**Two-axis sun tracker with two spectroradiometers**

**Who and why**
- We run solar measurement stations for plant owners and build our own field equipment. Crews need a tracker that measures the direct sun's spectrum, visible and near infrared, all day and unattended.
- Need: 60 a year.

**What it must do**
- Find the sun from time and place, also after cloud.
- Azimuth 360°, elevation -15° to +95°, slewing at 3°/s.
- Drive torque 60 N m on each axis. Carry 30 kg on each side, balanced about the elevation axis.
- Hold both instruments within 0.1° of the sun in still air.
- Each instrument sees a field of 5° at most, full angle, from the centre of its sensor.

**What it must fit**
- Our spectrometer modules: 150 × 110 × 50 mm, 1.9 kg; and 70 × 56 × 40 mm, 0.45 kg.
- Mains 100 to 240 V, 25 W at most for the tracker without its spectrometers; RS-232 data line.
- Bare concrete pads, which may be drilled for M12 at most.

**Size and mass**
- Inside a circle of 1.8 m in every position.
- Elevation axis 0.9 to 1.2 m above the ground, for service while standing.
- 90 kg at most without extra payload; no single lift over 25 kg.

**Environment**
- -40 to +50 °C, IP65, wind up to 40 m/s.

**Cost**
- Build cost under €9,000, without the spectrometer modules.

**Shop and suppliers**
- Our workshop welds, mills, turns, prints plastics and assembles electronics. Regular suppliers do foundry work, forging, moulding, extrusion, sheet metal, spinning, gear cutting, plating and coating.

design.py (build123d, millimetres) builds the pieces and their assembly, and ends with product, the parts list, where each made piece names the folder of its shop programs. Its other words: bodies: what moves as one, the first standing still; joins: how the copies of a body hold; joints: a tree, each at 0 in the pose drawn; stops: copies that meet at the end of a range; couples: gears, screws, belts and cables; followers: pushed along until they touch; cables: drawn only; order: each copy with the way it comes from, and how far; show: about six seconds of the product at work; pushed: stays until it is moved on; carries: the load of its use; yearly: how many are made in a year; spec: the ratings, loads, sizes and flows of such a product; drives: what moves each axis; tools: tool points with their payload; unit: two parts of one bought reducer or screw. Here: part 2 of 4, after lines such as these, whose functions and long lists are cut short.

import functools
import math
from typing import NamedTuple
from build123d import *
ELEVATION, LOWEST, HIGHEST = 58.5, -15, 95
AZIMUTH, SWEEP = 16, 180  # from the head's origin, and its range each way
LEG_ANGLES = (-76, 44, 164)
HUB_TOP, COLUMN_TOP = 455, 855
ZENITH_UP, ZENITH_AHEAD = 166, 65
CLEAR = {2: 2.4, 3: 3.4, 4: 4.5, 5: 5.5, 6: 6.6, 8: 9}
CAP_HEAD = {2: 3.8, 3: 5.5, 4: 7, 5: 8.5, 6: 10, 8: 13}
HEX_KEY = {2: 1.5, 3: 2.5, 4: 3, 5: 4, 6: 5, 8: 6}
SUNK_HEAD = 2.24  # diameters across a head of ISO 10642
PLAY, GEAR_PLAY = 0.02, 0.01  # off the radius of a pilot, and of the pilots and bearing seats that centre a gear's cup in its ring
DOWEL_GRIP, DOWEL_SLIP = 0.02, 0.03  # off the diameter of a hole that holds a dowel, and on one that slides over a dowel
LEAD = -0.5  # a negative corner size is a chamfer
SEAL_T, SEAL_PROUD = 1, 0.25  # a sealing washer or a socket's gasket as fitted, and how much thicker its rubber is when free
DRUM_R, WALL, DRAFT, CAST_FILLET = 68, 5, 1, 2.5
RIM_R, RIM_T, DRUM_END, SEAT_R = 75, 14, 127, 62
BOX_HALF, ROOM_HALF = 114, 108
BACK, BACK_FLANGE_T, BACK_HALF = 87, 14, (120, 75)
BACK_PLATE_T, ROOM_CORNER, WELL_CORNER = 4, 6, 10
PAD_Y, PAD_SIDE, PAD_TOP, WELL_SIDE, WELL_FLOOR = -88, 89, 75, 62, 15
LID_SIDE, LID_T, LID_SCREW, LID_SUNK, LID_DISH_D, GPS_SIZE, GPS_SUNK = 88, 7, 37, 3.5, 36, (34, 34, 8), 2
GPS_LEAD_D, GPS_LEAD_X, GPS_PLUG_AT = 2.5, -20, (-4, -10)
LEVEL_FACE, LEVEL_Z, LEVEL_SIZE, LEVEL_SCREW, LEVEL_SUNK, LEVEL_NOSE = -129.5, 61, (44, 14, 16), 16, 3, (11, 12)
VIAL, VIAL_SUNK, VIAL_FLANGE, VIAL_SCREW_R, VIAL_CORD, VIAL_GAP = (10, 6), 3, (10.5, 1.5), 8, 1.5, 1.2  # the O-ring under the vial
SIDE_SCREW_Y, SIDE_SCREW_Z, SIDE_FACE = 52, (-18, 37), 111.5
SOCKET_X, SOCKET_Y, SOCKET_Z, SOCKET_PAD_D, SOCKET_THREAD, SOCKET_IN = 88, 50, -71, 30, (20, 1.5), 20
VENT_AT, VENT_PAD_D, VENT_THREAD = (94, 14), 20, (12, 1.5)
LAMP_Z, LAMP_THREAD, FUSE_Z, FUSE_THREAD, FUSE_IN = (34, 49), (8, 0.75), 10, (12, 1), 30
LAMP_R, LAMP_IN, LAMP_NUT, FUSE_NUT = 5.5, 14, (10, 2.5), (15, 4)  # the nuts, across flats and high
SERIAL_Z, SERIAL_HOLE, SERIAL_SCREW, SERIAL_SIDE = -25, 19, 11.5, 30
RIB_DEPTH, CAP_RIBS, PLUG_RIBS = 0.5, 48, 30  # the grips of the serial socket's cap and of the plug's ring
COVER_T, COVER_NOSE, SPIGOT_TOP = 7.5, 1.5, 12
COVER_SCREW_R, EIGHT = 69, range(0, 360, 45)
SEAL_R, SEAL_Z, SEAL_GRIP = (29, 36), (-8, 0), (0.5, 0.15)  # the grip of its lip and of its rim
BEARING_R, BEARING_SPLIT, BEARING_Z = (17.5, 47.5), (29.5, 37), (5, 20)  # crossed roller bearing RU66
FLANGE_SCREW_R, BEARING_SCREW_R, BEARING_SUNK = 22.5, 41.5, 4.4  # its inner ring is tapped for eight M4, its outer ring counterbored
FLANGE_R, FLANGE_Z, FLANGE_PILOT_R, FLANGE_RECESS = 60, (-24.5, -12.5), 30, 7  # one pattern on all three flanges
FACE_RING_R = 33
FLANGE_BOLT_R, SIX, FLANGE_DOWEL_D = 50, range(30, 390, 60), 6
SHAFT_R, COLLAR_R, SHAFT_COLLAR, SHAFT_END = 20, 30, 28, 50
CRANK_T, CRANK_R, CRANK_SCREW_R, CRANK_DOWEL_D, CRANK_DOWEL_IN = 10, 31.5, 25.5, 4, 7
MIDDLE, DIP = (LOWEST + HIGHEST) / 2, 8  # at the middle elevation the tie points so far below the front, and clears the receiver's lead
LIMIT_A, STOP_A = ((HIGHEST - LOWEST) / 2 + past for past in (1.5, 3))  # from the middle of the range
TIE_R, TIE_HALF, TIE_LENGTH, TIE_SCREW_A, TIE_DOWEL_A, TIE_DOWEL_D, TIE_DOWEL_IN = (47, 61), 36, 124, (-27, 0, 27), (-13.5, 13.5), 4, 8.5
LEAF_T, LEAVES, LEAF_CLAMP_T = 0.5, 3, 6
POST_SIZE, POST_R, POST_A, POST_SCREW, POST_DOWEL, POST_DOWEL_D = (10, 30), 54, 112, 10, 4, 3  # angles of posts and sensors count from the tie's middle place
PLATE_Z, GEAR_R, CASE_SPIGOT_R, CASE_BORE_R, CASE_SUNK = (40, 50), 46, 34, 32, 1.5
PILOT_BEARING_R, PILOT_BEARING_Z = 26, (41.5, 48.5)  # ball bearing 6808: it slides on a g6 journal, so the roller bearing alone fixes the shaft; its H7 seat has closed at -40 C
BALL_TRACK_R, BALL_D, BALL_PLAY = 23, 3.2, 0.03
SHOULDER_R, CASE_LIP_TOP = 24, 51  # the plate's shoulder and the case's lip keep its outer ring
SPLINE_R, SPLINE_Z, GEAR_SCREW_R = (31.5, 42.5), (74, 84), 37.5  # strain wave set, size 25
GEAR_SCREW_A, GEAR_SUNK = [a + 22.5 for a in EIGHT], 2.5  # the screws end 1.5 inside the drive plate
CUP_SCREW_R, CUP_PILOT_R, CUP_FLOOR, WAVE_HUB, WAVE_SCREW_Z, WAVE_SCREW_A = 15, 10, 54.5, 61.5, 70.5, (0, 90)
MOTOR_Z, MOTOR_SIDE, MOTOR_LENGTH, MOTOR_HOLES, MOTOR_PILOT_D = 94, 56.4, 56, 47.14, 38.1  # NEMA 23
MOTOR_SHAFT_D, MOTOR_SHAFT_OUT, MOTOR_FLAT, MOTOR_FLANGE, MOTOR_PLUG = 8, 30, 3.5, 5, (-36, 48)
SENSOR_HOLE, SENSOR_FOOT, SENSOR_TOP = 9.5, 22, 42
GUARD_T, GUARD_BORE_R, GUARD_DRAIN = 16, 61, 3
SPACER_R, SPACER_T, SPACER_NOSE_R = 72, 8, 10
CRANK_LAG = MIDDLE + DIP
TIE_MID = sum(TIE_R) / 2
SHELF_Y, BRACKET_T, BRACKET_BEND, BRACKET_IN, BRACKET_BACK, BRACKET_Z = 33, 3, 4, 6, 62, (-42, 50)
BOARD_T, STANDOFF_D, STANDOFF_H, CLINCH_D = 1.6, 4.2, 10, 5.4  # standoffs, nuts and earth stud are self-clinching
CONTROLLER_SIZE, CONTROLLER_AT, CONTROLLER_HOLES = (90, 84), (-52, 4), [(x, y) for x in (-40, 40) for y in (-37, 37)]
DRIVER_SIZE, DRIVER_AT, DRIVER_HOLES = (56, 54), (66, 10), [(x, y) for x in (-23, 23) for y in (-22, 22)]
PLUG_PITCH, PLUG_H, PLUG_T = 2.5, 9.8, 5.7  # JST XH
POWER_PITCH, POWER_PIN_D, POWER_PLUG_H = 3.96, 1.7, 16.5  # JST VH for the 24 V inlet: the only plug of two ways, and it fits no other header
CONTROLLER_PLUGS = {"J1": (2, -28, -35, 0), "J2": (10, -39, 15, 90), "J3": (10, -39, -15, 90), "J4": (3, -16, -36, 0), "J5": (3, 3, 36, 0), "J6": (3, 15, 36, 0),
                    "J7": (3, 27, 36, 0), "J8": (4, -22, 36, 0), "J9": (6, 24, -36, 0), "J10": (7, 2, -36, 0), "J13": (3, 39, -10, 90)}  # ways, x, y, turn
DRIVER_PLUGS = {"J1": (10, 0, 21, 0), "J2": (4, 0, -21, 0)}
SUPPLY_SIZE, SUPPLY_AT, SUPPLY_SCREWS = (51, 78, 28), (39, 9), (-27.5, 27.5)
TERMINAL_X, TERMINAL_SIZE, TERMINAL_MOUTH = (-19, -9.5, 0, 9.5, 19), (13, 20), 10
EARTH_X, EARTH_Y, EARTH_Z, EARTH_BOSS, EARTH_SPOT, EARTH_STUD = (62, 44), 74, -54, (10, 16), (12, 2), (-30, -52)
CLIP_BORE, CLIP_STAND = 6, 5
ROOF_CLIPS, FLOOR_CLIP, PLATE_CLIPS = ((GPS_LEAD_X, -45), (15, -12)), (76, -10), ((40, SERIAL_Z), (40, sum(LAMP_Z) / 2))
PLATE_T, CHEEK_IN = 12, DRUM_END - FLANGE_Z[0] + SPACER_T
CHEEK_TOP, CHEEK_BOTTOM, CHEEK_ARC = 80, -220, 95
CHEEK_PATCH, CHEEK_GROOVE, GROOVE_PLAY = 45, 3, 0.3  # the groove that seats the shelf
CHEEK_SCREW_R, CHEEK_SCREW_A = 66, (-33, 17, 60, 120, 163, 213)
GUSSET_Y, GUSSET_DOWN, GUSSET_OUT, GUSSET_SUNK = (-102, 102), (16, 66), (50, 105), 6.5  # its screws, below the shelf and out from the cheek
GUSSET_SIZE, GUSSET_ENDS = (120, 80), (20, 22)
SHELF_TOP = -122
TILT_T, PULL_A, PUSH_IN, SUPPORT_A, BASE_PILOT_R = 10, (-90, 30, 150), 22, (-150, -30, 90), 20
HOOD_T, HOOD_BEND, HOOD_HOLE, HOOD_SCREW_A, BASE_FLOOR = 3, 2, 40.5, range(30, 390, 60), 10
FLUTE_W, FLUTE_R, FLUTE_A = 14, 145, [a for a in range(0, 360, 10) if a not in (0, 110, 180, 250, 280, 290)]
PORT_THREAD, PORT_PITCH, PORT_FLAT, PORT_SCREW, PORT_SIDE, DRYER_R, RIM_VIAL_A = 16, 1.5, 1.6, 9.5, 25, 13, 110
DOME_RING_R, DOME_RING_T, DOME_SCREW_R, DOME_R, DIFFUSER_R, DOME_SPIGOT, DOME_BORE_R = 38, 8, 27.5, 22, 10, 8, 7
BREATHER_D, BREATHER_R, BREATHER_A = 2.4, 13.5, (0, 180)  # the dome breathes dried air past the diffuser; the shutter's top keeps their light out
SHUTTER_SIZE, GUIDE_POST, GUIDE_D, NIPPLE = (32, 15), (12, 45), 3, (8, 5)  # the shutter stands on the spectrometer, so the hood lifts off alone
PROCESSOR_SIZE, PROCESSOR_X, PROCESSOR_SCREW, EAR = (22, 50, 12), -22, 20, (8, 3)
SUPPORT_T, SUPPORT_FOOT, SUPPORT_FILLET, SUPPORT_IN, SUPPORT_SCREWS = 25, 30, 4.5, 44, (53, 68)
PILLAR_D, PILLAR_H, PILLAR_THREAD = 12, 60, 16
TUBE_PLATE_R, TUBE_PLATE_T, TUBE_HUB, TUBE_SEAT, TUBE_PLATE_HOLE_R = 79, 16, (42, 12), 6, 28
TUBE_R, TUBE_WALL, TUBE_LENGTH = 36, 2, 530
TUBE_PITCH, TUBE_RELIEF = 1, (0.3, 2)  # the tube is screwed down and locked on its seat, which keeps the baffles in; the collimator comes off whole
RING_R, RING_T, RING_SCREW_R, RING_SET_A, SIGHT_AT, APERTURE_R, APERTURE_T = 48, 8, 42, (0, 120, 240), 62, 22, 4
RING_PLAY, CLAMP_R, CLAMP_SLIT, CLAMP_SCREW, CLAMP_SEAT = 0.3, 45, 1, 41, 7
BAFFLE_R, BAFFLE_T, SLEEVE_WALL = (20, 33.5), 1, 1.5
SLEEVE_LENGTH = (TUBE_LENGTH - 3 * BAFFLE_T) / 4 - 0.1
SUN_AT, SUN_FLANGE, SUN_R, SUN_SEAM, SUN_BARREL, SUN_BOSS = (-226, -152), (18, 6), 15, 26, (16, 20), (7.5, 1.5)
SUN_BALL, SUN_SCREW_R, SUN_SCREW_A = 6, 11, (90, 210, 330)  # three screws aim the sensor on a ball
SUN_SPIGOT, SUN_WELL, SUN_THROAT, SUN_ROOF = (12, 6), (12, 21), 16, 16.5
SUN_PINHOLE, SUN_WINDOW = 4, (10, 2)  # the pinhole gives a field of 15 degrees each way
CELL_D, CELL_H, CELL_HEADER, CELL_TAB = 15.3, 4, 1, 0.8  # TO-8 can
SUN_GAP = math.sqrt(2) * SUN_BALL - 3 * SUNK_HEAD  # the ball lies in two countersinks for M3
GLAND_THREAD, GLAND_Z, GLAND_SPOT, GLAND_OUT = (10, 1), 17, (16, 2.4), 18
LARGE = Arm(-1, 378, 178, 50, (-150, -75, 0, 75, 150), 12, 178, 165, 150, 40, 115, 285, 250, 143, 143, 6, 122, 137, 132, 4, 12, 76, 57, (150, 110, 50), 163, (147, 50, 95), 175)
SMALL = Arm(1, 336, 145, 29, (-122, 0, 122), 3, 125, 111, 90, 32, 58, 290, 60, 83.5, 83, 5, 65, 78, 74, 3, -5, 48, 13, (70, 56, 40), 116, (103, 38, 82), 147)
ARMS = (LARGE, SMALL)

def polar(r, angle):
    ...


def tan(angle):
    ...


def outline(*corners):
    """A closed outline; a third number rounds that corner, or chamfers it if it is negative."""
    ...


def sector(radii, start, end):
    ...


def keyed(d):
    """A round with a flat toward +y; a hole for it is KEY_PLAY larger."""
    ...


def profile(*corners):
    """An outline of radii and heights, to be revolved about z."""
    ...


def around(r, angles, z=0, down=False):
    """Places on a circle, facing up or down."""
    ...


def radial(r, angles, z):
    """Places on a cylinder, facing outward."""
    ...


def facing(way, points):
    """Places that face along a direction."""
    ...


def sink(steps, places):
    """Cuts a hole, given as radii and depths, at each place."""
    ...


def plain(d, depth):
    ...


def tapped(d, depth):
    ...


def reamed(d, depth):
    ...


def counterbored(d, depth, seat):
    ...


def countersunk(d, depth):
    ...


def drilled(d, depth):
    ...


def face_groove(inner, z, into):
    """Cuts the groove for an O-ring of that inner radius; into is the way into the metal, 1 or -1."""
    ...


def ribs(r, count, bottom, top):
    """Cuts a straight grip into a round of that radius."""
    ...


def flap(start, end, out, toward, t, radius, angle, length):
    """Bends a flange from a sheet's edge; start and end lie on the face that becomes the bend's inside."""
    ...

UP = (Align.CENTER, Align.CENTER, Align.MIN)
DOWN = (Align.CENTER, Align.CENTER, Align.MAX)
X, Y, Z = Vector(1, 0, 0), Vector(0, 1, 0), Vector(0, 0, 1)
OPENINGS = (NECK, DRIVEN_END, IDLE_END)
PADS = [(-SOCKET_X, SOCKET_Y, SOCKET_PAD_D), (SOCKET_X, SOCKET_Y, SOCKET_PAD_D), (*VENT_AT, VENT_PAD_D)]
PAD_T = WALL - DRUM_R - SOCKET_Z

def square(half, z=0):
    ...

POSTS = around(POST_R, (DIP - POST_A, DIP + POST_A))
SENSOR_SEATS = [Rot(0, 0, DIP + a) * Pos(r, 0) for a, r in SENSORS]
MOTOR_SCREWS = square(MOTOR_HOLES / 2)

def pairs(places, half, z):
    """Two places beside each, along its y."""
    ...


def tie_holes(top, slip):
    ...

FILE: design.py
def crank(thickness):
    """Draws a plate that reaches from the shaft to the tie."""
    x, half = polar(TIE_R[0], TIE_HALF)
    with BuildSketch() as plan:
        Circle(CRANK_R)
        Rectangle(TIE_R[0], 2 * half, align=(Align.MIN, Align.CENTER))
        add(sector((x, TIE_R[1]), -TIE_HALF, TIE_HALF))
    extrude(plan.sketch, thickness)
    sink(plain(2 * SHAFT_R + 0.05, thickness), [Pos(0, 0, thickness)])
    sink(plain(CRANK_DOWEL_D + DOWEL_SLIP, thickness), around(CRANK_SCREW_R, [0], thickness))
    tie_holes(thickness, DOWEL_SLIP)


def make_crank():
    with BuildPart() as part:
        crank(CRANK_T)
        sink(countersunk(4, CRANK_T), around(CRANK_SCREW_R, GEAR_SCREW_A, CRANK_T))
    return part.part


def make_flex_leaf():
    """Stiff in its plane and soft along the axis: the pack turns the far arm, and lets both bearings keep their own places."""
    with BuildPart() as leaf:
        crank(LEAF_T)
        sink(plain(CLEAR[4], LEAF_T), around(CRANK_SCREW_R, GEAR_SCREW_A, LEAF_T))
    return leaf.part


def make_leaf_clamp():
    with BuildPart() as clamp:
        extrude(sector(TIE_R, -TIE_HALF, TIE_HALF), LEAF_CLAMP_T, Z)
        tie_holes(LEAF_CLAMP_T, 0.2)
    return clamp.part


def make_tie_bar():
    """A fifth of a thick tube, which carries the far arm's 30 N m round the motor."""
    with BuildPart() as tie:
        extrude(sector(TIE_R, -TIE_HALF, TIE_HALF), TIE_LENGTH, Z)
        for z, down in ((0, True), (TIE_LENGTH, False)):
            sink(tapped(6, 14.5), around(TIE_MID, TIE_SCREW_A, z, down))
            sink(reamed(TIE_DOWEL_D, TIE_DOWEL_IN), around(TIE_MID, TIE_DOWEL_A, z, down))
    return tie.part


def make_drive_post():
    high = PLATE_Z[0] - SPIGOT_TOP
    with BuildPart() as post:
        Box(*POST_SIZE, high, align=UP)
        sink(plain(CLEAR[5], high), pairs([Pos()], POST_SCREW, high))
        sink(drilled(POST_DOWEL_D + 0.1, 7), pairs([Rot(180, 0, 0)], POST_DOWEL, 0))
    return post.part


def make_drive_plate():
    """The flanks of its ears are the hard stops, which the tie meets flat."""
    half = POST_A - STOP_A - TIE_HALF
    ears = [sector((CASE_SPIGOT_R, TIE_R[1]), middle - half, middle + half) for middle in (DIP - POST_A, DIP + POST_A)]
    (bottom, top), seat = PLATE_Z, PILOT_BEARING_R + GEAR_PLAY
    with BuildPart() as plate:
        with BuildSketch(Plane.XY.offset(bottom)):
            Circle(GEAR_R)
            add(ears)
        extrude(amount=top - bottom)
        sink([*plain(2 * CASE_SPIGOT_R, CASE_SUNK), (seat + 0.5, CASE_SUNK), (seat, CASE_SUNK + 0.5), (seat, top - PILOT_BEARING_Z[0]),
              (SHOULDER_R, top - PILOT_BEARING_Z[0]), (SHOULDER_R, top - bottom)], [Pos(0, 0, top)])
        sink(plain(4, top - bottom), around(GEAR_SCREW_R, GEAR_SCREW_A, top))
        sink(plain(CLEAR[5], top - bottom), pairs(POSTS, POST_SCREW, top))
    return plate.part


def make_gear_case():
    foot, spigot, seat, top = PLATE_Z[1], CASE_SPIGOT_R - GEAR_PLAY, SPLINE_R[1] + GEAR_PLAY, SPLINE_Z[1] - 2.5
    with BuildPart() as case:
        revolve(profile((SHOULDER_R, foot - CASE_SUNK + 0.2), (spigot, foot - CASE_SUNK + 0.2, -0.4), (spigot, foot), (GEAR_R, foot, LEAD), (GEAR_R, top, LEAD), (seat, top, LEAD),
                        (seat, SPLINE_Z[0]), (CASE_BORE_R, SPLINE_Z[0], LEAD), (CASE_BORE_R, CASE_LIP_TOP), (SHOULDER_R, CASE_LIP_TOP)))
        sink(plain(CLEAR[4], SPLINE_Z[0] - foot), around(GEAR_SCREW_R, GEAR_SCREW_A, SPLINE_Z[0]))
    return case.part


def make_motor_adapter():
    face, seat, bore = SPLINE_Z[1], SPLINE_R[1] + PLAY, MOTOR_PILOT_D / 2 + PLAY
    with BuildPart() as adapter:
        revolve(profile((bore, face), (seat, face), (seat, face - 2, LEAD), (GEAR_R, face - 2, LEAD), (GEAR_R, MOTOR_Z, LEAD), (bore, MOTOR_Z, LEAD)))
        sink(counterbored(4, MOTOR_Z - face, GEAR_SUNK), around(GEAR_SCREW_R, GEAR_SCREW_A, MOTOR_Z))
        sink(plain(4, MOTOR_Z - face), [Pos(0, 0, MOTOR_Z) * p for p in MOTOR_SCREWS])
    return adapter.part


def make_guard_ring():
    face = -COVER_T - GUARD_T
    with BuildPart() as ring:
        revolve(profile((GUARD_BORE_R, face, LEAD), (RIM_R, face, LEAD), (RIM_R, -COVER_T, LEAD), (GUARD_BORE_R, -COVER_T, LEAD)))
        sink(counterbored(4, GUARD_T, 5.5), around(COVER_SCREW_R, EIGHT[1::2], face, down=True))
        sink(plain(GUARD_DRAIN, RIM_R - GUARD_BORE_R + 1), radial(RIM_R, GEAR_SCREW_A, -COVER_T - GUARD_T / 2))
    return ring.part


def make_arm_spacer():
    face, pilot = FLANGE_Z[0], FLANGE_PILOT_R - PLAY
    back, nose = face - SPACER_T, SPACER_NOSE_R - PLAY
    with BuildPart() as spacer:
        revolve(profile((0, back), (4, back), (4, back - PLATE_T + 1), (nose, back - PLATE_T + 1, -1), (nose, back), (SPACER_R, back, LEAD), (SPACER_R, face, LEAD), (pilot, face),
                        (pilot, face + 2.5, LEAD), (0, face + 2.5)))
        sink(countersunk(8, SPACER_T), around(FLANGE_BOLT_R, SIX, back, down=True))
        sink(plain(6, SPACER_T), around(CHEEK_SCREW_R, [a - 90 for a in CHEEK_SCREW_A], face))
        sink(plain(FLANGE_DOWEL_D + 0.1, SPACER_T), around(FLANGE_BOLT_R, [0], face))
    return spacer.part


def make_ring(inner, outer, bottom, top):
    """A plain bought ring."""
    with BuildPart() as ring:
        revolve(profile((inner, bottom), (outer, bottom), (outer, top), (inner, top)))
    return ring.part


def make_roller_outer_ring():
    bottom, top = BEARING_Z
    with BuildPart() as ring:
        revolve(profile((BEARING_SPLIT[1], bottom), (BEARING_R[1], bottom, LEAD), (BEARING_R[1], top, LEAD), (BEARING_SPLIT[1], top), (BEARING_SPLIT[1], top - 0.5), (33, top - 0.5), (33, top - 4.5),
                        (36, (top + bottom) / 2), (33, bottom + 4.5), (33, bottom + 0.5), (BEARING_SPLIT[1], bottom + 0.5)))
        sink(counterbored(4, top - bottom, BEARING_SUNK), around(BEARING_SCREW_R, GEAR_SCREW_A, top))
    return ring.part


def make_roller_inner_ring():
    """With its rollers, drawn as one ridge."""
    bottom, top = BEARING_Z
    with BuildPart() as ring:
        revolve(profile((BEARING_R[0], bottom, LEAD), (BEARING_SPLIT[0], bottom), (BEARING_SPLIT[0], bottom + 0.5), (32.95, bottom + 0.5), (32.95, bottom + 4.5), (35.95, (top + bottom) / 2),
                        (32.95, top - 4.5), (32.95, top - 0.5), (BEARING_SPLIT[0], top - 0.5), (BEARING_SPLIT[0], top), (BEARING_R[0], top, LEAD)))
        sink(plain(4, top - bottom), around(FLANGE_SCREW_R, EIGHT, top))
    return ring.part


def make_ball_outer_ring():
    with BuildPart() as ring:
        add(make_ring(BALL_TRACK_R + BALL_PLAY, PILOT_BEARING_R, *PILOT_BEARING_Z))
        with Locations((0, 0, sum(PILOT_BEARING_Z) / 2)):
            Torus(BALL_TRACK_R, BALL_D / 2 + BALL_PLAY, mode=Mode.SUBTRACT)
    return ring.part


def make_ball_inner_ring():
    """With its balls, drawn as one bead."""
    with BuildPart() as ring:
        add(make_ring(SHAFT_R, BALL_TRACK_R, *PILOT_BEARING_Z))
        with Locations((0, 0, sum(PILOT_BEARING_Z) / 2)):
            Torus(BALL_TRACK_R, BALL_D / 2)
    return ring.part


def make_lip_seal():
    shaft, bore, (bottom, top) = SEAL_R[0], SEAL_R[1] + SEAL_GRIP[1], SEAL_Z
    with BuildPart() as seal:
        revolve(profile((shaft + 0.5, bottom), (bore, bottom), (bore, top), (bore - 1.5, top), (bore - 1.5, bottom + 2), (shaft + 2.5, bottom + 2), (shaft + 2.5, top - 1), (shaft + 1, top - 1), (shaft - SEAL_GRIP[0], top - 2.5)))
    return seal.part


def make_o_ring(inner, cord):
    with BuildPart() as ring:
        Torus(inner + cord / 2, cord / 2)
    return ring.part


def make_circular_spline():
    """Every other one of its sixteen holes is used."""
    with BuildPart() as spline:
        revolve(profile((SPLINE_R[0], SPLINE_Z[0]), (SPLINE_R[1], SPLINE_Z[0], LEAD), (SPLINE_R[1], SPLINE_Z[1], LEAD), (SPLINE_R[0], SPLINE_Z[1])))
        sink(plain(CLEAR[4], SPLINE_Z[1] - SPLINE_Z[0]), around(GEAR_SCREW_R, [*GEAR_SCREW_A, *EIGHT], SPLINE_Z[1]))
    return spline.part


def make_flexspline():
    teeth, top = SPLINE_R[0] - 0.05, SPLINE_Z[1] - 1
    with BuildPart() as cup:
        revolve(profile((CUP_PILOT_R, SHAFT_END), (SHAFT_R, SHAFT_END), (SHAFT_R, CUP_FLOOR - 0.6), (31, CUP_FLOOR - 0.6, 1.5), (31, SPLINE_Z[0] - 2), (teeth, SPLINE_Z[0] - 1), (teeth, top),
                        (30.5, top), (30.5, CUP_FLOOR, 1), (CUP_PILOT_R, CUP_FLOOR)))
        sink(plain(CLEAR[5], CUP_FLOOR - SHAFT_END), around(CUP_SCREW_R, EIGHT, CUP_FLOOR))
    return cup.part


def make_wave_generator():
    """The motor's shaft ends on a shoulder in its hub; the Oldham coupling between hub and cam is drawn solid"""
    bore, top, shoulder = MOTOR_SHAFT_D / 2 + 0.01, SPLINE_Z[1] - 1, MOTOR_Z - MOTOR_SHAFT_OUT
    with BuildPart() as wave:
        revolve(profile((2.5, WAVE_HUB), (13, WAVE_HUB, LEAD), (13, SPLINE_Z[0] + 3), (22.5, SPLINE_Z[0] + 3), (22.5, SPLINE_Z[0]), (30.45, SPLINE_Z[0], LEAD), (30.45, top), (bore, top, LEAD),
                        (bore, shoulder), (2.5, shoulder)))
        sink(plain(4, 11), radial(13, WAVE_SCREW_A, WAVE_SCREW_Z))
    return wave.part


def make_motor_stator():
    with BuildPart() as motor:
        with BuildSketch():
            RectangleRounded(MOTOR_SIDE, MOTOR_SIDE, 4)
        extrude(amount=MOTOR_LENGTH)
        with BuildSketch(Plane.XY.offset(MOTOR_FLANGE)):
            with Locations(*square(MOTOR_HOLES / 2 + 3)):
                RectangleRounded(15, 15, 4.5)
        extrude(amount=MOTOR_LENGTH, mode=Mode.SUBTRACT)
        Cylinder(MOTOR_PILOT_D / 2, 1.6, align=DOWN)
        with Locations((0, MOTOR_PLUG[0], MOTOR_PLUG[1])):
            Box(16, 10, 10, align=(Align.CENTER, Align.MIN, Align.CENTER))
        journal = MOTOR_SHAFT_D / 2 + 0.03
        sink([(journal, 0), (journal, 11), (18.3, 11), (18.3, 45), (journal, 45), (journal, MOTOR_LENGTH + 2)], [Pos(0, 0, MOTOR_LENGTH)])
        sink(plain(5.1, MOTOR_FLANGE), [Pos(0, 0, MOTOR_FLANGE) * p for p in MOTOR_SCREWS])
    return motor.part


def make_motor_rotor():
    shaft = MOTOR_SHAFT_D / 2
    with BuildPart() as rotor:
        revolve(profile((0, -MOTOR_SHAFT_OUT), (shaft, -MOTOR_SHAFT_OUT, LEAD), (shaft, 11.1), (18, 11.1), (18, 44.9), (shaft, 44.9), (shaft, MOTOR_LENGTH + 15, LEAD), (0, MOTOR_LENGTH + 15)))
        with Locations(*around(MOTOR_FLAT, WAVE_SCREW_A, -15)):
            Box(2, MOTOR_SHAFT_D, 20, align=(Align.MIN, Align.CENTER, Align.MAX), mode=Mode.SUBTRACT)
    return rotor.part


def make_slot_sensor():
    """Its origin lies between its screws; the fork points to -x, with the beam 15 from the origin."""
    with BuildPart() as sensor:
        Box(7, 2 * SENSOR_HOLE + 6, 3, align=UP)
        extrude(Plane.XZ * outline((-18, 0), (3.5, 0), (3.5, SENSOR_TOP - SENSOR_FOOT), (-3, SENSOR_TOP - SENSOR_FOOT), (-3, 13), (-18, 13), (-18, 9), (-8.5, 9), (-8.5, 4), (-18, 4)), 4, both=True)
        sink(plain(3.2, 3), [Pos(0, y, 3) for y in (-SENSOR_HOLE, SENSOR_HOLE)])
    return sensor.part


def make_sensor_spacer():
    with BuildPart() as spacer:
        with BuildSketch():
            RegularPolygon(2.75, 6, major_radius=False)
            Circle(1.6, mode=Mode.SUBTRACT)
        extrude(amount=SENSOR_FOOT - SPIGOT_TOP)
    return spacer.part


# ---- Electrics

def rear(x, y, z):
    return Plane((x, y, z), -X, Y).location


CONTROLLER = rear(CONTROLLER_AT[0], SHELF_Y + STANDOFF_H, CONTROLLER_AT[1])
DRIVERS = [Plane((side * DRIVER_AT[0], SHELF_Y + BRACKET_T - STANDOFF_H, DRIVER_AT[1]), X, -Y).location for side in (-1, 1)]
SUPPLY = rear(SUPPLY_AT[0], SHELF_Y + BRACKET_T, SUPPLY_AT[1])
EARTHS = [rear(x, EARTH_Y, EARTH_Z) * Rot(0, 0, turn) for x, turn in zip(EARTH_X, (-90, 90))]  # from the inlet; to the supply and the back plate


def standoffs(board, holes):
    return [board * Pos(x, y, -STANDOFF_H) for x, y in holes]


def plug_place(board, plug):
    return board * Pos(plug[1], plug[2], BOARD_T) * Rot(0, 0, plug[3])


def plugs(ways):
    boards = ((CONTROLLER, CONTROLLER_PLUGS), (DRIVERS[0], DRIVER_PLUGS), (DRIVERS[1], DRIVER_PLUGS))
    return [(k, plug_place(board, plug)) for k, (board, table) in enumerate(boards) for plug in table.values() if plug[0] == ways]


def bracket(side):
    """Bends a board bracket for one side wall, with the standoff holes of its driver."""
    knee, face = side * (ROOM_HALF - BRACKET_T - BRACKET_BEND), SHELF_Y + BRACKET_T
    extrude(Plane.XZ.offset(-SHELF_Y) * outline((side * BRACKET_IN, BRACKET_Z[0], 3), (knee, BRACKET_Z[0]), (knee, BRACKET_Z[1]), (side * BRACKET_IN, BRACKET_Z[1], 3)), BRACKET_T, Y)
    flap((knee, face, BRACKET_Z[0]), (knee, face, BRACKET_Z[1]), X * side, Y, BRACKET_T, BRACKET_BEND, 90, BRACKET_BACK - face - BRACKET_BEND)
    sink(plain(CLINCH_D, BRACKET_T), facing(X * side, [(side * ROOM_HALF, SIDE_SCREW_Y, z) for z in SIDE_SCREW_Z]))
    sink(plain(STANDOFF_D, BRACKET_T), [p * Pos(0, 0, BRACKET_T) for p in standoffs(DRIVERS[side > 0], DRIVER_HOLES)])


def make_controller_bracket():
    with BuildPart() as part:
        bracket(-1)
        sink(plain(STANDOFF_D, BRACKET_T), [p * Pos(0, 0, BRACKET_T) for p in standoffs(CONTROLLER, CONTROLLER_HOLES)])
    return part.part


def make_supply_bracket():
    with BuildPart() as part:
        bracket(1)
        sink(plain(CLEAR[3], BRACKET_T), [SUPPLY * Pos(0, y) for y in SUPPLY_SCREWS])
    return part.part


def board(size, holes):
    Box(*size, BOARD_T, align=UP)
    sink(plain(3.2, BOARD_T), [Pos(x, y, BOARD_T) for x, y in holes])


def make_controller_board():
    with BuildPart() as part:
        board(CONTROLLER_SIZE, CONTROLLER_HOLES)
        sink(plain(POWER_PIN_D, BOARD_T), [plug_place(Pos(), CONTROLLER_PLUGS["J1"]) * Pos(side * POWER_PITCH / 2) for side in (-1, 1)])
    return part.part


def make_driver_board():
    with BuildPart() as part:
        board(DRIVER_SIZE, DRIVER_HOLES)
    return part.part


def make_plug(ways):
    """A header with its keyed plug in it."""
    with BuildPart() as plug:
        Box(PLUG_PITCH * (ways + 1) - 0.1, PLUG_T, 7, align=UP)
        Box(PLUG_PITCH * ways + 0.7, 4, PLUG_H, align=UP)
    return plug.part


def make_power_plug():
    """A header with its latched plug on it."""
    with BuildPart() as plug:
        Box(2 * POWER_PITCH, 8.5, 3.2, align=UP)
        Box(2 * POWER_PITCH, 6.5, POWER_PLUG_H, align=UP)
        with Locations((0, 3, 5)):
            Box(4, 3, 10, align=(Align.CENTER, Align.MIN, Align.MIN))
    return plug.part


def make_power_supply():
    """With the cover shut over its terminals, which take their wires from below."""
    (wide, long, high), (deep, cover) = SUPPLY_SIZE, TERMINAL_SIZE
    with BuildPart() as supply:
        extrude(Plane.YZ * outline((-long / 2, 0), (long / 2, 0), (long / 2, high), (deep - long / 2, high), (deep - long / 2, cover), (-long / 2, cover, 1)), wide / 2, both=True)
        with BuildSketch(Plane.XY.offset(high)):
            with Locations((0, deep / 2)):
                with GridLocations(7, 7, 6, 8):
                    Rectangle(4.5, 4.5)
        extrude(amount=-3, mode=Mode.SUBTRACT)
        sink(plain(5, 3), facing(-Y, [(x, -long / 2, TERMINAL_MOUTH) for x in TERMINAL_X]))
        sink(plain(3, 4), facing(-Z, [(0, y, 0) for y in SUPPLY_SCREWS]))
    return supply.part


def make_earth_lug():
    with BuildPart() as lug:
        Cylinder(4.5, 1, align=UP)
        with Locations((0, -3)):
            Box(4, 12, 1, align=(Align.CENTER, Align.MAX, Align.MIN))
        with Locations((0, -7)):
            Box(4, 8, 4, align=(Align.CENTER, Align.MAX, Align.MIN))
        sink(plain(4.3, 1), [Pos(0, 0, 1)])
    return lug.part


def make_cable_clip():
    """Its leads run along x."""
    with BuildPart() as clip:
        Box(12, 12, 1, align=UP)
        Box(5, CLIP_BORE + 3, CLIP_STAND + CLIP_BORE / 2 + 1.5, align=UP)
        sink(plain(CLIP_BORE, 5), facing(X, [(2.5, 0, CLIP_STAND)]))
    return clip.part


def make_sealing_washer(d):
    """A steel ring that takes the screw's force, round a rubber lip."""
    lip, rim, proud = d / 2 + 0.8, d / 2 + 1.6, SEAL_PROUD / 2
    with BuildPart() as washer:
        revolve(profile((d / 2, -proud), (lip, -proud), (lip, 0), (rim, 0), (rim, SEAL_T), (lip, SEAL_T), (lip, SEAL_T + proud), (d / 2, SEAL_T + proud)))
    return washer.part


def make_round_socket():
    """Its collar lies on its seal at z = 0, and has a threaded nose for the plug's ring."""
    with BuildPart() as socket:
        revolve(profile((0, -SOCKET_IN), (7, -SOCKET_IN), (7, 0), (13, 0), (13, 4, LEAD), (9, 4), (9, 14, LEAD), (7, 14), (7, 6), (0, 6)))
        extrude(keyed(SOCKET_THREAD[0]), SOCKET_IN - 3, -Z)
    return socket.part


def make_socket_nut():
    with BuildPart() as nut:
        revolve(profile((SOCKET_THREAD[0] / 2, 0), (13, 0), (13, 5, LEAD), (SOCKET_THREAD[0] / 2, 5)))
        with Locations(*around(13, SIX, 2)):
            Box(3, 3, 3, align=UP, mode=Mode.SUBTRACT)
    return nut.part


def make_vent():
    """A membrane under its cap lets air and vapour pass, and no water."""
    r = VENT_THREAD[0] / 2
    with BuildPart() as vent:
        with BuildSketch():
            RegularPolygon(8, 6, major_radius=False)
        extrude(amount=3)
        revolve(profile((3.5, -PAD_T), (r, -PAD_T, LEAD), (r, 3), (7.5, 3), (7.5, 6, 1.5), (0, 6), (0, 0), (3.5, 0)))
    return vent.part


def make_sun_plug():
    with BuildPart() as plug:
        revolve(profile((9, 5), (13, 5, 1), (13, 22, 1), (10, 22), (10, 32), (8.5, 44), (9.5, 44), (9.5, 56, 2), (0, 56), (0, 14), (9, 14)))
        ribs(13, PLUG_RIBS, 5, 22)
        with BuildSketch(Plane.XY.offset(44)):  # the gland's nut
            RegularPolygon(10, 6, major_radius=False)
        extrude(amount=8)
    return plug.part


def make_serial_socket():
    """With its cap screwed on."""
    with BuildPart() as socket:
        with BuildSketch():
            RectangleRounded(SERIAL_SIDE, SERIAL_SIDE, 3)
        extrude(amount=3)
        revolve(profile((0, -12), (SERIAL_HOLE / 2 - 0.3, -12), (SERIAL_HOLE / 2 - 0.3, 0), (10, 0), (10, 6), (12.5, 6), (12.5, 17, 1.5), (2.5, 17), (2.5, 19, 1), (0, 19)))
        ribs(12.5, CAP_RIBS, 6, 17)
        with Locations((0, 0, 17)):  # the chain's eye under the rivet
            Box(4, 9, 1, align=(Align.CENTER, Align.MAX, Align.MIN))
        sink(plain(3.2, 3), square(SERIAL_SCREW, 3))
    return socket.part


def make_flange_gasket(side, hole, screw):
    with BuildPart() as gasket:
        with BuildSketch():
            RectangleRounded(side, side, 3)
            Circle(hole / 2, mode=Mode.SUBTRACT)
            with Locations(*square(screw)):
                Circle(1.6, mode=Mode.SUBTRACT)
        extrude(amount=SEAL_T + SEAL_PROUD)
    return gasket.part


def make_fuse_holder():
    with BuildPart() as holder:
        revolve(profile((0, -FUSE_IN), (5, -FUSE_IN), (5, 0), (8, 0), (8, 4), (7, 4), (7, 12, 1.5), (0, 12)))
        extrude(keyed(FUSE_THREAD[0]), 11, -Z)
        with Locations((0, 0, 12)):
            Box(9, 1.5, 3, mode=Mode.SUBTRACT)
    return holder.part


def make_panel_nut(d, across, high):
    with BuildPart() as nut:
        with BuildSketch():
            RegularPolygon(across / 2, 6, major_radius=False)
            Circle(d / 2, mode=Mode.SUBTRACT)
        extrude(amount=high)
    return nut.part


def make_lamp():
    """Its collar lies on its seal at z = 0."""
    with BuildPart() as lamp:
        revolve(profile((0, -LAMP_IN), (LAMP_THREAD[0] / 2, -LAMP_IN), (LAMP_THREAD[0] / 2, 0), (LAMP_R, 0), (LAMP_R, 2), (2.5, 2), (2.5, 5, 2), (0, 5)))
    return lamp.part


def make_gps_receiver():
    with BuildPart() as receiver:
        Box(GPS_SIZE[0] - 9, GPS_SIZE[1] - 9, GPS_SIZE[2] / 2, align=DOWN)
        with Locations((0, 0, -GPS_SIZE[2] / 2)):
            Box(GPS_SIZE[0], GPS_SIZE[1], GPS_SIZE[2] / 2, align=DOWN)
    return receiver.part


def make_disc(d, high):
    """A plain bought disc: a vial, a window, a diffuser."""
    with BuildPart() as disc:
        Cylinder(d / 2, high, align=UP)
    return disc.part


# ---- Brackets and instruments; each stands on its tube's axis, with z = 0 at the zenith axis

def cheek_gusset_screws(sunk=0):
    return facing(-Z, [(x, SHELF_TOP - PLATE_T - down, sunk) for x in GUSSET_Y for down in GUSSET_DOWN])


def shelf_gusset_screws(arm, sunk=0):
    return [Pos(arm.wall + arm.side * out, y, SHELF_TOP - sunk) for y in GUSSET_Y for out in GUSSET_OUT]

def cheek(arm):
    """Its inner face lies at z = 0, and y points to the sun."""
    centre = Vector(arm.crown, CHEEK_TOP - CHEEK_ARC)
    line = Vector(arm.half, SHELF_TOP) - centre
    touch = math.degrees(math.atan2(line.Y, line.X) + math.acos(CHEEK_ARC / line.length))
    corner = arm.crown + CHEEK_ARC * tan((90 - touch) / 2)
    with BuildPart() as part:
        extrude(outline((-arm.half, CHEEK_BOTTOM, 4), (arm.half, CHEEK_BOTTOM, 4), (arm.half, SHELF_TOP), (corner, CHEEK_TOP, CHEEK_ARC), (-corner, CHEEK_TOP, CHEEK_ARC), (-arm.half, SHELF_TOP)), PLATE_T, Z)
        with Locations((0, SHELF_TOP - PLATE_T / 2, PLATE_T)):
            Box(2 * arm.half, PLATE_T + GROOVE_PLAY, CHEEK_GROOVE, align=DOWN, mode=Mode.SUBTRACT)
        with BuildSketch(Plane.XY.offset(PLATE_T)):
            RectangleRounded(CHEEK_PATCH, CHEEK_PATCH, 3.5)
        extrude(amount=-1, mode=Mode.SUBTRACT)
        sink(plain(2 * SPACER_NOSE_R, PLATE_T), [Pos(0, 0, PLATE_T)])
        sink(countersunk(6, PLATE_T), around(CHEEK_SCREW_R, CHEEK_SCREW_A, PLATE_T))
        sink(counterbored(6, PLATE_T, GUSSET_SUNK), cheek_gusset_screws())
        sink(countersunk(6, PLATE_T), facing(-Z, [(x, SHELF_TOP - PLATE_T / 2, 0) for x in arm.shelf_screws]))
    return part.part


def shelf(arm):
    with BuildPart() as part:
        with BuildSketch(Plane.XY.offset(SHELF_TOP)):
            Circle(arm.half)
            with Locations((arm.root / 2, 0)):
                Rectangle(abs(arm.root), 2 * arm.half)
        extrude(amount=-PLATE_T)
        sink(tapped(6, 18), facing(X * -arm.side, [(arm.root, y, SHELF_TOP - PLATE_T / 2) for y in arm.shelf_screws]))
        sink(plain(8, PLATE_T), around(arm.pull_r, PULL_A, SHELF_TOP) + around(arm.pull_r - PUSH_IN, PULL_A, SHELF_TOP))
        sink(counterbored(6, PLATE_T, GUSSET_SUNK), shelf_gusset_screws(arm))
        if arm is LARGE:
            sun = Pos(SUN_AT[0] + arm.reach, SUN_AT[1], SHELF_TOP)
            sink(countersunk(3, PLATE_T), [sun])
            sink(plain(CLEAR[4], PLATE_T), [sun * p for p in around(SUN_SCREW_R, SUN_SCREW_A)])
    return part.part


def make_gusset():
    """Drawn flat: x runs out along the shelf, and y down the cheek."""
    (out, down), (tip, heel) = GUSSET_SIZE, GUSSET_ENDS
    with BuildPart() as gusset:
        extrude(outline((0, 0), (out, 0), (out, tip, 4), (heel, down, 4), (0, down)), PLATE_T / 2, both=True)
        sink(tapped(6, 16.5), facing(-X, [(0, y, 0) for y in GUSSET_DOWN]) + facing(-Y, [(x, 0, 0) for x in GUSSET_OUT]))
    return gusset.part


def tilt_plate(arm):
    with BuildPart() as part:
        with BuildSketch(Plane.XY.offset(arm.tilt_top)):
            Circle(arm.tilt_r)
            Circle(BASE_PILOT_R + 0.2, mode=Mode.SUBTRACT)
        extrude(amount=-TILT_T)
        sink(plain(CLEAR[8], TILT_T), around(arm.pull_r, PULL_A, arm.tilt_top))
        sink(countersunk(6, TILT_T), around(arm.support_r, SUPPORT_A, arm.tilt_top - TILT_T, down=True))
        sink(plain(arm.fix_d, TILT_T), around(arm.fix_r, (0, 180), arm.tilt_top))
    return part.part


def bench_screws(arm, z=0):
    return [Pos(x * (arm.bench[0] + EAR[0]) / 2, y * (arm.bench[1] / 2 - 6), z) for x in (-1, 1) for y in (-1, 1)]


def port_angles(arm):
    return arm.port_a, arm.dryer_a


def port_height(arm):
    return arm.floor + PORT_THREAD / 2 + 1


def ports(arm, angles):
    return radial(arm.base_r - PORT_FLAT, angles, port_height(arm))


def base_section(arm):
    bottom, top, floor = arm.tilt_top, arm.base_top, arm.floor
    return profile((0, bottom - 3), (BASE_PILOT_R, bottom - 3, LEAD), (BASE_PILOT_R, bottom), (arm.base_r, bottom, -1), (arm.base_r, top, -1), (arm.room_r, top, LEAD), (arm.room_r, floor), (0, floor))


def instrument_base(arm):
    bottom, top, wall, core = arm.tilt_top, arm.base_top, arm.base_r - arm.room_r, (PORT_THREAD - PORT_PITCH) / 2
    socket, dryer = ports(arm, port_angles(arm))
    with BuildPart() as part:
        revolve(base_section(arm))
        if arm is LARGE:  # cooling flutes
            with BuildSketch(Plane.XY.offset(bottom)):
                with Locations(*around(FLUTE_R + FLUTE_W / 2, FLUTE_A)):
                    SlotOverall(2 * FLUTE_W, FLUTE_W)
            extrude(amount=arm.base_h, mode=Mode.SUBTRACT)
        with Locations(socket, dryer):
            Box(3 * arm.base_h, arm.base_r, 5, align=UP, mode=Mode.SUBTRACT)
        sink(plain(PORT_THREAD, wall), [socket])
        sink(tapped(3, 8), [socket * p for p in square(PORT_SCREW)])
        sink([*plain(PORT_THREAD, 12), (core, 12), (core, wall)], [dryer])
        sink(plain(VIAL[0] + 0.2, VIAL[1] - 1), around(arm.vial_r, [RIM_VIAL_A], top))
        face_groove(arm.seal_r, top, -1)
        sink(plain(CLEAR[arm.fix_d], arm.base_h), around(arm.fix_r, (0, 180), top))
        sink(tapped(arm.hood_screw_d, 8.2), around(arm.hood_screw_r, HOOD_SCREW_A, top))
        sink(tapped(3, 6), bench_screws(arm, arm.floor))
    return part.part


def hood_section(arm):
    brim, mitre = arm.base_top, math.degrees(math.atan2(arm.hood_top - arm.shoulder, arm.hood_r - arm.crown_r))
    r, outer = HOOD_BEND, HOOD_BEND + HOOD_T
    return profile((HOOD_HOLE / 2, arm.hood_top - HOOD_T), (arm.crown_r - HOOD_T * tan(mitre / 2), arm.hood_top - HOOD_T, r), (arm.hood_r - HOOD_T, arm.shoulder - HOOD_T * tan(45 - mitre / 2), r),
                   (arm.hood_r - HOOD_T, brim, outer), (arm.brim_r, brim), (arm.brim_r, brim + HOOD_T), (arm.hood_r, brim + HOOD_T, r), (arm.hood_r, arm.shoulder, outer),
                   (arm.crown_r, arm.hood_top, outer), (HOOD_HOLE / 2, arm.hood_top))


def hood(arm):
    with BuildPart() as part:
        revolve(hood_section(arm))
        sink(plain(CLEAR[arm.hood_screw_d], HOOD_T), around(arm.hood_screw_r, HOOD_SCREW_A, arm.base_top + HOOD_T))
        sink(plain(CLEAR[3], HOOD_T), around(DOME_SCREW_R, PULL_A, arm.hood_top))
    return part.part


def support_leg(arm):
    """Drawn flat: x is the radius and y the height. Its inside corners are round"""
    (outer, knee, shoulder), sole, seat = arm.knee, arm.tilt_top + PILLAR_H, arm.plate_z + TUBE_PLATE_T
    toe, top, inner = arm.support_r + 12, seat + 18, outer - 19
    notch = TUBE_PLATE_R + 3
    elbow = [(notch, arm.plate_z - 3), (inner, arm.shoulder + 9, SUPPORT_FILLET)] if arm is LARGE else []
    with BuildPart() as part:
        extrude(outline((SUPPORT_IN, seat), (notch if elbow else inner, seat, SUPPORT_FILLET), *elbow, (inner, sole), (toe, sole), (toe, sole + SUPPORT_FOOT), (outer, sole + SUPPORT_FOOT, SUPPORT_FILLET),
                        (outer, knee), (shoulder, top), (SUPPORT_IN, top)), SUPPORT_T / 2, both=True)
        sink(counterbored(5, top - seat, 5.5), facing(Y, [(x, top, 0) for x in SUPPORT_SCREWS]))
        sink(plain(CLEAR[6], SUPPORT_FOOT), facing(Y, [(arm.support_r, sole + SUPPORT_FOOT, 0)]))
    return part.part


def make_large_cheek():
    return cheek(LARGE)


def make_small_cheek():
    return cheek(SMALL)


def make_large_shelf():
    return shelf(LARGE)


def make_small_shelf():
    return shelf(SMALL)


def make_large_tilt_plate():
    return tilt_plate(LARGE)


def make_small_tilt_plate():
    return tilt_plate(SMALL)


def make_large_base():
    return instrument_base(LARGE)


def make_small_base():
    return instrument_base(SMALL)


def make_large_hood():
    return hood(LARGE)


def make_small_hood():
    return hood(SMALL)


def make_large_support():
    return support_leg(LARGE)


def make_small_support():
    return support_leg(SMALL)


def make_pillar():
    """Stays on the tilt plate when the collimator is lifted off."""
    with BuildPart() as pillar:
        revolve(profile((0, 0), (PILLAR_D / 2, 0, LEAD), (PILLAR_D / 2, PILLAR_H, LEAD), (0, PILLAR_H)))
        sink(tapped(6, PILLAR_THREAD), [Pos(0, 0, PILLAR_H), Rot(180, 0, 0)])
    return pillar.part


def make_dome_ring():
    """Screwed to the hood from inside, within its O-ring."""
    spigot = HOOD_HOLE / 2 - 0.25
    with BuildPart() as ring:
        revolve(profile((DOME_BORE_R, -DOME_SPIGOT, LEAD), (spigot, -DOME_SPIGOT, LEAD), (spigot, 0), (DOME_RING_R, 0), (DOME_RING_R, DOME_RING_T, LEAD), (DOME_R + 0.1, DOME_RING_T), (DOME_R + 0.1, DOME_RING_T - 1.5),
                        (DIFFUSER_R + 0.1, DOME_RING_T - 1.5), (DIFFUSER_R + 0.1, DOME_RING_T - 3), (DOME_BORE_R, DOME_RING_T - 3)))
        face_groove(FACE_RING_R, 0, 1)
        sink(tapped(3, 5.8), around(DOME_SCREW_R, PULL_A, down=True))
        sink(plain(BREATHER_D, DOME_RING_T + DOME_SPIGOT), around(BREATHER_R, BREATHER_A, DOME_RING_T))
    return ring.part


def make_dome():
    with BuildPart() as dome:
        Sphere(DOME_R, arc_size1=0, align=UP)
        Sphere(DOME_R - 2, mode=Mode.SUBTRACT)
    return dome.part


def make_shutter():
    """Its nose stands free in the dome ring, under the diffuser."""
    (d, high), (thread, long), nose = SHUTTER_SIZE, NIPPLE, DOME_BORE_R - 1
    with BuildPart() as shutter:
        revolve(profile((0, -high - long), (thread / 2, -high - long, LEAD), (thread / 2, -high), (d / 2, -high, 1), (d / 2, 0, 1), (nose, 0), (nose, 7, -1), (4, 7), (4, -3), (0, -3)))
    return shutter.part


def make_guide_post():
    (d, high), (thread, long) = GUIDE_POST, NIPPLE
    with BuildPart() as post:
        revolve(profile((0, 0), (d / 2, 0, LEAD), (d / 2, high, LEAD), (0, high)))
        sink(plain(GUIDE_D + 0.1, high), [Pos(0, 0, high)])
        sink(tapped(thread, long + 2), [Pos(0, 0, high), Rot(180, 0, 0)])
    return post.part


def make_spectrometer(arm):
    long, wide, high = arm.bench
    with BuildPart() as bench:
        Box(long, wide, high, align=UP)
        Box(long + 2 * EAR[0], wide, EAR[1], align=UP)
        Cylinder(GUIDE_POST[0] / 2 + 1, arm.post_z - arm.floor, align=UP)
        Cylinder(NIPPLE[0] / 2, arm.post_z - arm.floor + NIPPLE[1], align=UP)
        sink(plain(CLEAR[3], EAR[1]), bench_screws(arm, EAR[1]))
        sink(plain(3, 6), [Pos(PROCESSOR_X, y, high) for y in (-PROCESSOR_SCREW, PROCESSOR_SCREW)])
    return bench.part


def make_processor():
    long, wide, high = PROCESSOR_SIZE
    with BuildPart() as processor:
        Box(long, wide, EAR[1], align=UP)
        Box(long, wide - 20, high, align=UP)
        sink(plain(CLEAR[3], EAR[1]), [Pos(0, y, EAR[1]) for y in (-PROCESSOR_SCREW, PROCESSOR_SCREW)])
    return processor.part


def make_instrument_socket():
    body = PORT_THREAD / 2 - 0.2
    with BuildPart() as socket:
        with BuildSketch():
            RectangleRounded(PORT_SIDE, PORT_SIDE, 3)
        extrude(amount=2.5)
        revolve(profile((0, -10), (body, -10, LEAD), (body, 0), (9.5, 0), (9.5, 12, LEAD), (7.5, 12), (7.5, 5), (0, 5)))
        sink(plain(3.2, 2.5), square(PORT_SCREW, 2.5))
    return socket.part


def make_dryer():
    with BuildPart() as dryer:
        revolve(profile((0, -30), (6.5, -30), (6.5, -9), (PORT_THREAD / 2, -9), (PORT_THREAD / 2, 0), (DRYER_R, 0), (DRYER_R, 9, 1.5), (8, 9), (7, 7), (0, 7)))
        hex_socket(6, 4, 7)
    return dryer.part


# ---- Collimators

def make_tube_plate():
    (hub, rise), (deep, wide) = TUBE_HUB, TUBE_RELIEF
    with BuildPart() as plate:
        revolve(profile((TUBE_PLATE_HOLE_R, 0, LEAD), (TUBE_PLATE_R, 0, -1), (TUBE_PLATE_R, TUBE_PLATE_T, -1.6), (hub, TUBE_PLATE_T), (hub, TUBE_PLATE_T + rise, LEAD), (TUBE_R, TUBE_PLATE_T + rise, LEAD),
                        (TUBE_R, TUBE_SEAT + wide), (TUBE_R + deep, TUBE_SEAT + wide), (TUBE_R + deep, TUBE_SEAT), (TUBE_PLATE_HOLE_R, TUBE_SEAT)))
        for r in SUPPORT_SCREWS:
            sink(plain(5, TUBE_PLATE_T), around(r, SUPPORT_A, TUBE_PLATE_T))
    return plate.part


def make_tube():
    with BuildPart() as tube:
        revolve(profile((TUBE_R - TUBE_WALL, 0), (TUBE_R, 0, -0.7), (TUBE_R, TUBE_LENGTH), (TUBE_R - TUBE_WALL, TUBE_LENGTH)))
    return tube.part


def make_baffle():
    return make_ring(*BAFFLE_R, 0, BAFFLE_T)


def make_baffle_sleeve():
    return make_ring(BAFFLE_R[1] - SLEEVE_WALL, BAFFLE_R[1], 0, SLEEVE_LENGTH)


def sight_ring(tab, blend, bore):
    """The plan of a ring with a sight on +y."""
    with BuildSketch() as plan:
        Circle(RING_R)
        with Locations((0, SIGHT_AT / 2)):
            SlotCenterToCenter(SIGHT_AT, tab, 90)
        fillet([v for v in plan.vertices() if abs(math.hypot(v.X, v.Y) - RING_R) < 0.01 and v.Y > TUBE_R], blend)
        Circle(bore, mode=Mode.SUBTRACT)
    return plan.sketch


def clamp_screws(y):
    return facing(-Y, [(x, y, -RING_T / 2) for x in (-CLAMP_SCREW, CLAMP_SCREW)])


def make_front_ring():
    with BuildPart() as ring:
        extrude(sight_ring(12, 2, TUBE_R + RING_PLAY), -RING_T)
        sink(plain(4, RING_R - TUBE_R + 1), radial(RING_R, RING_SET_A, -RING_T / 2))
        sink(plain(1.5, RING_T), [Pos(0, SIGHT_AT)])  # the pinhole
        sink(plain(3, RING_T), around(RING_SCREW_R, SIX))
    return ring.part


def make_target_ring():
    """The upper half of a split clamp."""
    with BuildPart() as ring:
        extrude(sight_ring(16, 10, TUBE_R), -RING_T)
        split(bisect_by=Plane((0, CLAMP_SLIT / 2, 0), z_dir=Y))
        sink(drilled(2, 1), [Pos(0, SIGHT_AT)])  # the spot of sunlight falls here
        sink(tapped(3, 10), clamp_screws(CLAMP_SLIT / 2))
    return ring.part


def make_target_clamp():
    with BuildPart() as clamp:
        with BuildSketch():
            Circle(CLAMP_R)
            Circle(TUBE_R, mode=Mode.SUBTRACT)
            with Locations(*[(x, -CLAMP_SEAT) for x in (-CLAMP_R, CLAMP_R)]):  # seats for the screws' heads
                Rectangle(2 * (CLAMP_R - CLAMP_SCREW + 3), CLAMP_R, align=(Align.CENTER, Align.MAX), mode=Mode.SUBTRACT)
        extrude(amount=-RING_T)
        split(bisect_by=Plane((0, -CLAMP_SLIT / 2, 0), z_dir=-Y))
        sink(plain(CLEAR[3], CLAMP_SEAT), clamp_screws(-CLAMP_SEAT))
    return clamp.part


def make_aperture():
    with BuildPart() as plate:
        revolve(profile((APERTURE_R + 3, 0), (RING_R, 0), (RING_R, APERTURE_T, LEAD), (APERTURE_R, APERTURE_T), (APERTURE_R, APERTURE_T - 1)))
        sink(countersunk(3, APERTURE_T), around(RING_SCREW_R, SIX, APERTURE_T))
    return plate.part


# ---- Sun sensor

GLAND_SEAT = facing(-Y, [(0, GLAND_SPOT[1] - SUN_R, GLAND_Z)])[0]
SUN_TOP = SUN_SEAM + SUN_SPIGOT[1]


def make_sun_foot():
    """The cell's seat, the slot for its tab and the aiming screws are in one piece, so the quadrants lie square to both axes."""
    (flange, thick), spigot = SUN_FLANGE, SUN_SPIGOT[0] - PLAY
    with BuildPart() as foot:
        revolve(profile((0, 0), (flange, 0, LEAD), (flange, thick, -1), (SUN_R, thick), (SUN_R, SUN_SEAM), (spigot, SUN_SEAM), (spigot, SUN_TOP, LEAD), (0, SUN_TOP)))
        sink(plain(*SUN_WELL), [Pos(0, 0, SUN_TOP)])
        with BuildSketch(Plane.XY.offset(SUN_TOP)):
            Circle(CELL_D / 2 + PLAY)
            SlotCenterPoint((0, CELL_D / 2), (0, CELL_D / 2 + CELL_TAB), CELL_TAB + 0.2)
        extrude(amount=-CELL_HEADER, mode=Mode.SUBTRACT)
        with Locations(GLAND_SEAT):
            Cylinder(GLAND_SPOT[0] / 2, SUN_R, align=UP, mode=Mode.SUBTRACT)
        sink(plain(GLAND_THREAD[0], 10), [GLAND_SEAT])
        sink([*countersunk(3, 4), (0, 4 + 0.18 * CLEAR[3])], [Rot(180, 0, 0)])
        sink(tapped(4, 9), around(SUN_SCREW_R, SUN_SCREW_A, down=True))
    return foot.part


def make_sun_barrel():
    (eave, top), (boss, rise), (spigot, deep), (window, thick) = SUN_BARREL, SUN_BOSS, SUN_SPIGOT, SUN_WINDOW
    throat, pinhole = SUN_THROAT / 2, SUN_PINHOLE / 2
    with BuildPart() as barrel:
        revolve(profile((spigot, 0, LEAD), (SUN_R, 0), (SUN_R, eave), (boss, top - rise), (boss, top, LEAD), (window / 2 + 0.1, top), (window / 2 + 0.1, top - thick), (pinhole, top - thick),
                        (pinhole, SUN_ROOF), (throat, SUN_ROOF), (throat, deep + 0.5), (spigot, deep + 0.5)))
    return barrel.part


def make_quadrant_cell():
    with BuildPart() as cell:
        Cylinder(CELL_D / 2, CELL_HEADER, align=UP)
        Cylinder(CELL_D / 2 - 0.65, CELL_H, align=UP)
        Box(CELL_TAB, CELL_D / 2 + CELL_TAB, CELL_HEADER, align=(Align.CENTER, Align.MIN, Align.MIN))
    return cell.part


def make_sun_gland():
    with BuildPart() as gland:
        revolve(profile((3, -6), (GLAND_THREAD[0] / 2, -6), (GLAND_THREAD[0] / 2, 5.5), (7, 5.5), (7, GLAND_OUT, 2.5), (3, GLAND_OUT)))
        with BuildSketch():
            RegularPolygon(6.5, 6, major_radius=False)
            Circle(3, mode=Mode.SUBTRACT)
        extrude(amount=3.5)
    return gland.part


# ---- Standard parts

def hex_socket(across, depth, top):
    with BuildSketch() as key:
        RegularPolygon(across / 2, 6, major_radius=False)
    extrude(Pos(0, 0, top) * key.sketch, -depth, mode=Mode.SUBTRACT)


@functools.cache
def make_cap_screw(d, length):
    with BuildPart() as screw:
        revolve(profile((0, -length), (d / 2, -length, -min(0.12 * d, 0.6)), (d / 2, 0), (CAP_HEAD[d] / 2, 0), (CAP_HEAD[d] / 2, d, -0.09 * d), (0, d)))
        hex_socket(HEX_KEY[d], 0.55 * d, d)
    return screw.part


@functools.cache
def make_sunk_screw(d, length):
    with BuildPart() as screw:
        revolve(profile((0, -length), (d / 2, -length, -0.1 * d), (d / 2, (1 - SUNK_HEAD) * d / 2), (SUNK_HEAD * d / 2, 0), (0, 0)))
        hex_socket({3: 2, 4: 2.5, 6: 4, 8: 5}[d], 0.44 * d, 0)
    return screw.part


@functools.cache
def make_set_screw(d, length):
    with BuildPart() as screw:
        revolve(profile((0, -length), (d / 2, -length, -min(0.12 * d, 0.6)), (d / 2, 0), (0, 0)))
        hex_socket(d / 2, 0.39 * length, 0)
    return screw.part


@functools.cache
def make_nut(d):
    across, high = {4: (7, 3.2), 8: (13, 6.8), 16: (24, 14.8)}[d]
    with BuildPart() as nut:
        with BuildSketch():
            RegularPolygon(across / 2, 6, major_radius=False)
        extrude(amount=high)
        revolve(profile((d / 2, 0), (across / 2, 0), (0.6 * across, 0.08 * across), (0.6 * across, high - 0.08 * across), (across / 2, high), (d / 2, high)), mode=Mode.INTERSECT)
    return nut.part


def make_pan_screw(d, length):
    with BuildPart() as screw:
        revolve(profile((0, -length), (d / 2, -length, -0.12 * d), (d / 2, 0), (2.8, 0), (2.8, 2.4, 1.3), (0, 2.4)))
        with Locations(*around(0, (0, 90), 2.4)):
            Box(3, 0.7, 1.5, align=DOWN, mode=Mode.SUBTRACT)
    return screw.part


def make_clinch_nut():
    with BuildPart() as nut:
        revolve(profile((2, -0.9), (CLINCH_D / 2, -0.9), (CLINCH_D / 2, 0), (3.95, 0), (3.95, 2), (2, 2)))
    return nut.part


def make_stud(d, length):
    with BuildPart() as stud:
        revolve(profile((0, 0), (d / 2, 0), (d / 2, length, -0.12 * d), (0, length)))
    return stud.part


def make_dowel(d, length):
    with BuildPart() as dowel:
        revolve(profile((0, 0), (d / 2, 0, -0.1 * d), (d / 2, length, -0.1 * d), (0, length)))
    return dowel.part


def make_ball(d):
    with BuildPart() as ball:
        Sphere(d / 2)
    return ball.part


# ---- Where things stand

WASHER_T = 1.6
LEGS = [Rot(0, 0, a) for a in LEG_ANGLES]
HEAD = Pos(0, 0, COLUMN_TOP + ZENITH_UP)
COVERS = [HEAD * opening for opening in OPENINGS]  # azimuth, driven end, idle end
DRIVES = COVERS[:2]
OUTPUTS = [cover * Rot(0, 0, a) for cover, a in zip(COVERS, (-AZIMUTH, -ELEVATION, ELEVATION))]
CRANKS = [output * Rot(0, 0, sense * CRANK_LAG) for output, sense in zip(OUTPUTS, (1, 1, -1))]
MOTORS = [DRIVES[0] * Pos(0, 0, MOTOR_Z) * Rot(0, 0, 180), DRIVES[1] * Pos(0, 0, MOTOR_Z)]
SLOTS = [drive * seat * Pos(0, 0, SENSOR_FOOT) for drive, seats in zip(DRIVES, (SENSOR_SEATS[::2], SENSOR_SEATS)) for seat in seats]
SIDE_SCREWS = [HEAD * p for side in (-1, 1) for p in facing(X * side, [(side * SIDE_FACE, SIDE_SCREW_Y, z) for z in SIDE_SCREW_Z])]
BACK_PLATE = HEAD * rear(0, BACK, 0)
STUD = BACK_PLATE * Pos(*EARTH_STUD) * Rot(180, 0, 0) * Rot(0, 0, 90)
LUGS = [HEAD * EARTHS[0], HEAD * EARTHS[1], STUD]
PANEL = BACK_PLATE * Pos(-SOCKET_X, 0, BACK_PLATE_T)
SERIAL = PANEL * Pos(0, SERIAL_Z, SEAL_T)
FUSE = PANEL * Pos(0, FUSE_Z, SEAL_T)
LAMP_SEATS = [PANEL * Pos(0, z) for z in LAMP_Z]
*SOCKET_SEATS, VENT = [HEAD * Pos(x, y, SOCKET_Z) * Rot(0, 180, 0) for x, y, _ in PADS]  # sun sensor, mains, vent
SOCKETS = [seat * Pos(0, 0, SEAL_T) for seat in SOCKET_SEATS]
CLIPS = [HEAD * plane.location for plane in (*[Plane((x, y, DRUM_R - WALL), Y, -Z) for x, y in ROOF_CLIPS], Plane((*FLOOR_CLIP, WALL - DRUM_R), X, Z), *[Plane((x, BACK, z), X, -Y) for x, z in PLATE_CLIPS])]
LID = HEAD * Pos(0, PAD_Y, PAD_TOP)
GPS_PLUG = LID * Plane((*GPS_PLUG_AT, GPS_SUNK - GPS_SIZE[2] - PLUG_T / 2), Y, X).location
LEVEL = HEAD * Pos(0, LEVEL_FACE, LEVEL_Z)
ARM = HEAD * Pos(0, -ZENITH_AHEAD) * Rot(90 - ELEVATION, 0, 0)
CHEEKS = [ARM * Plane((a.side * CHEEK_IN, 0, 0), Y * a.side, X * a.side).location for a in ARMS]
AXES = [ARM * Pos(a.side * a.reach, 0) for a in ARMS]
GUSSETS = [axis * Plane((a.wall, y, SHELF_TOP - PLATE_T), X * a.side, Y * a.side).location for a, axis in zip(ARMS, AXES) for y in GUSSET_Y]
SUN = ARM * Pos(*SUN_AT, SHELF_TOP + SUN_GAP)
BARREL = SUN * Pos(0, 0, SUN_SEAM)
GLAND = SUN * GLAND_SEAT


def each(frames, places):
    return [frame * place for frame in frames for place in places]


def both(places):
    """The same places on both instruments."""
    return [axis * place for arm, axis in zip(ARMS, AXES) for place in places(arm)]
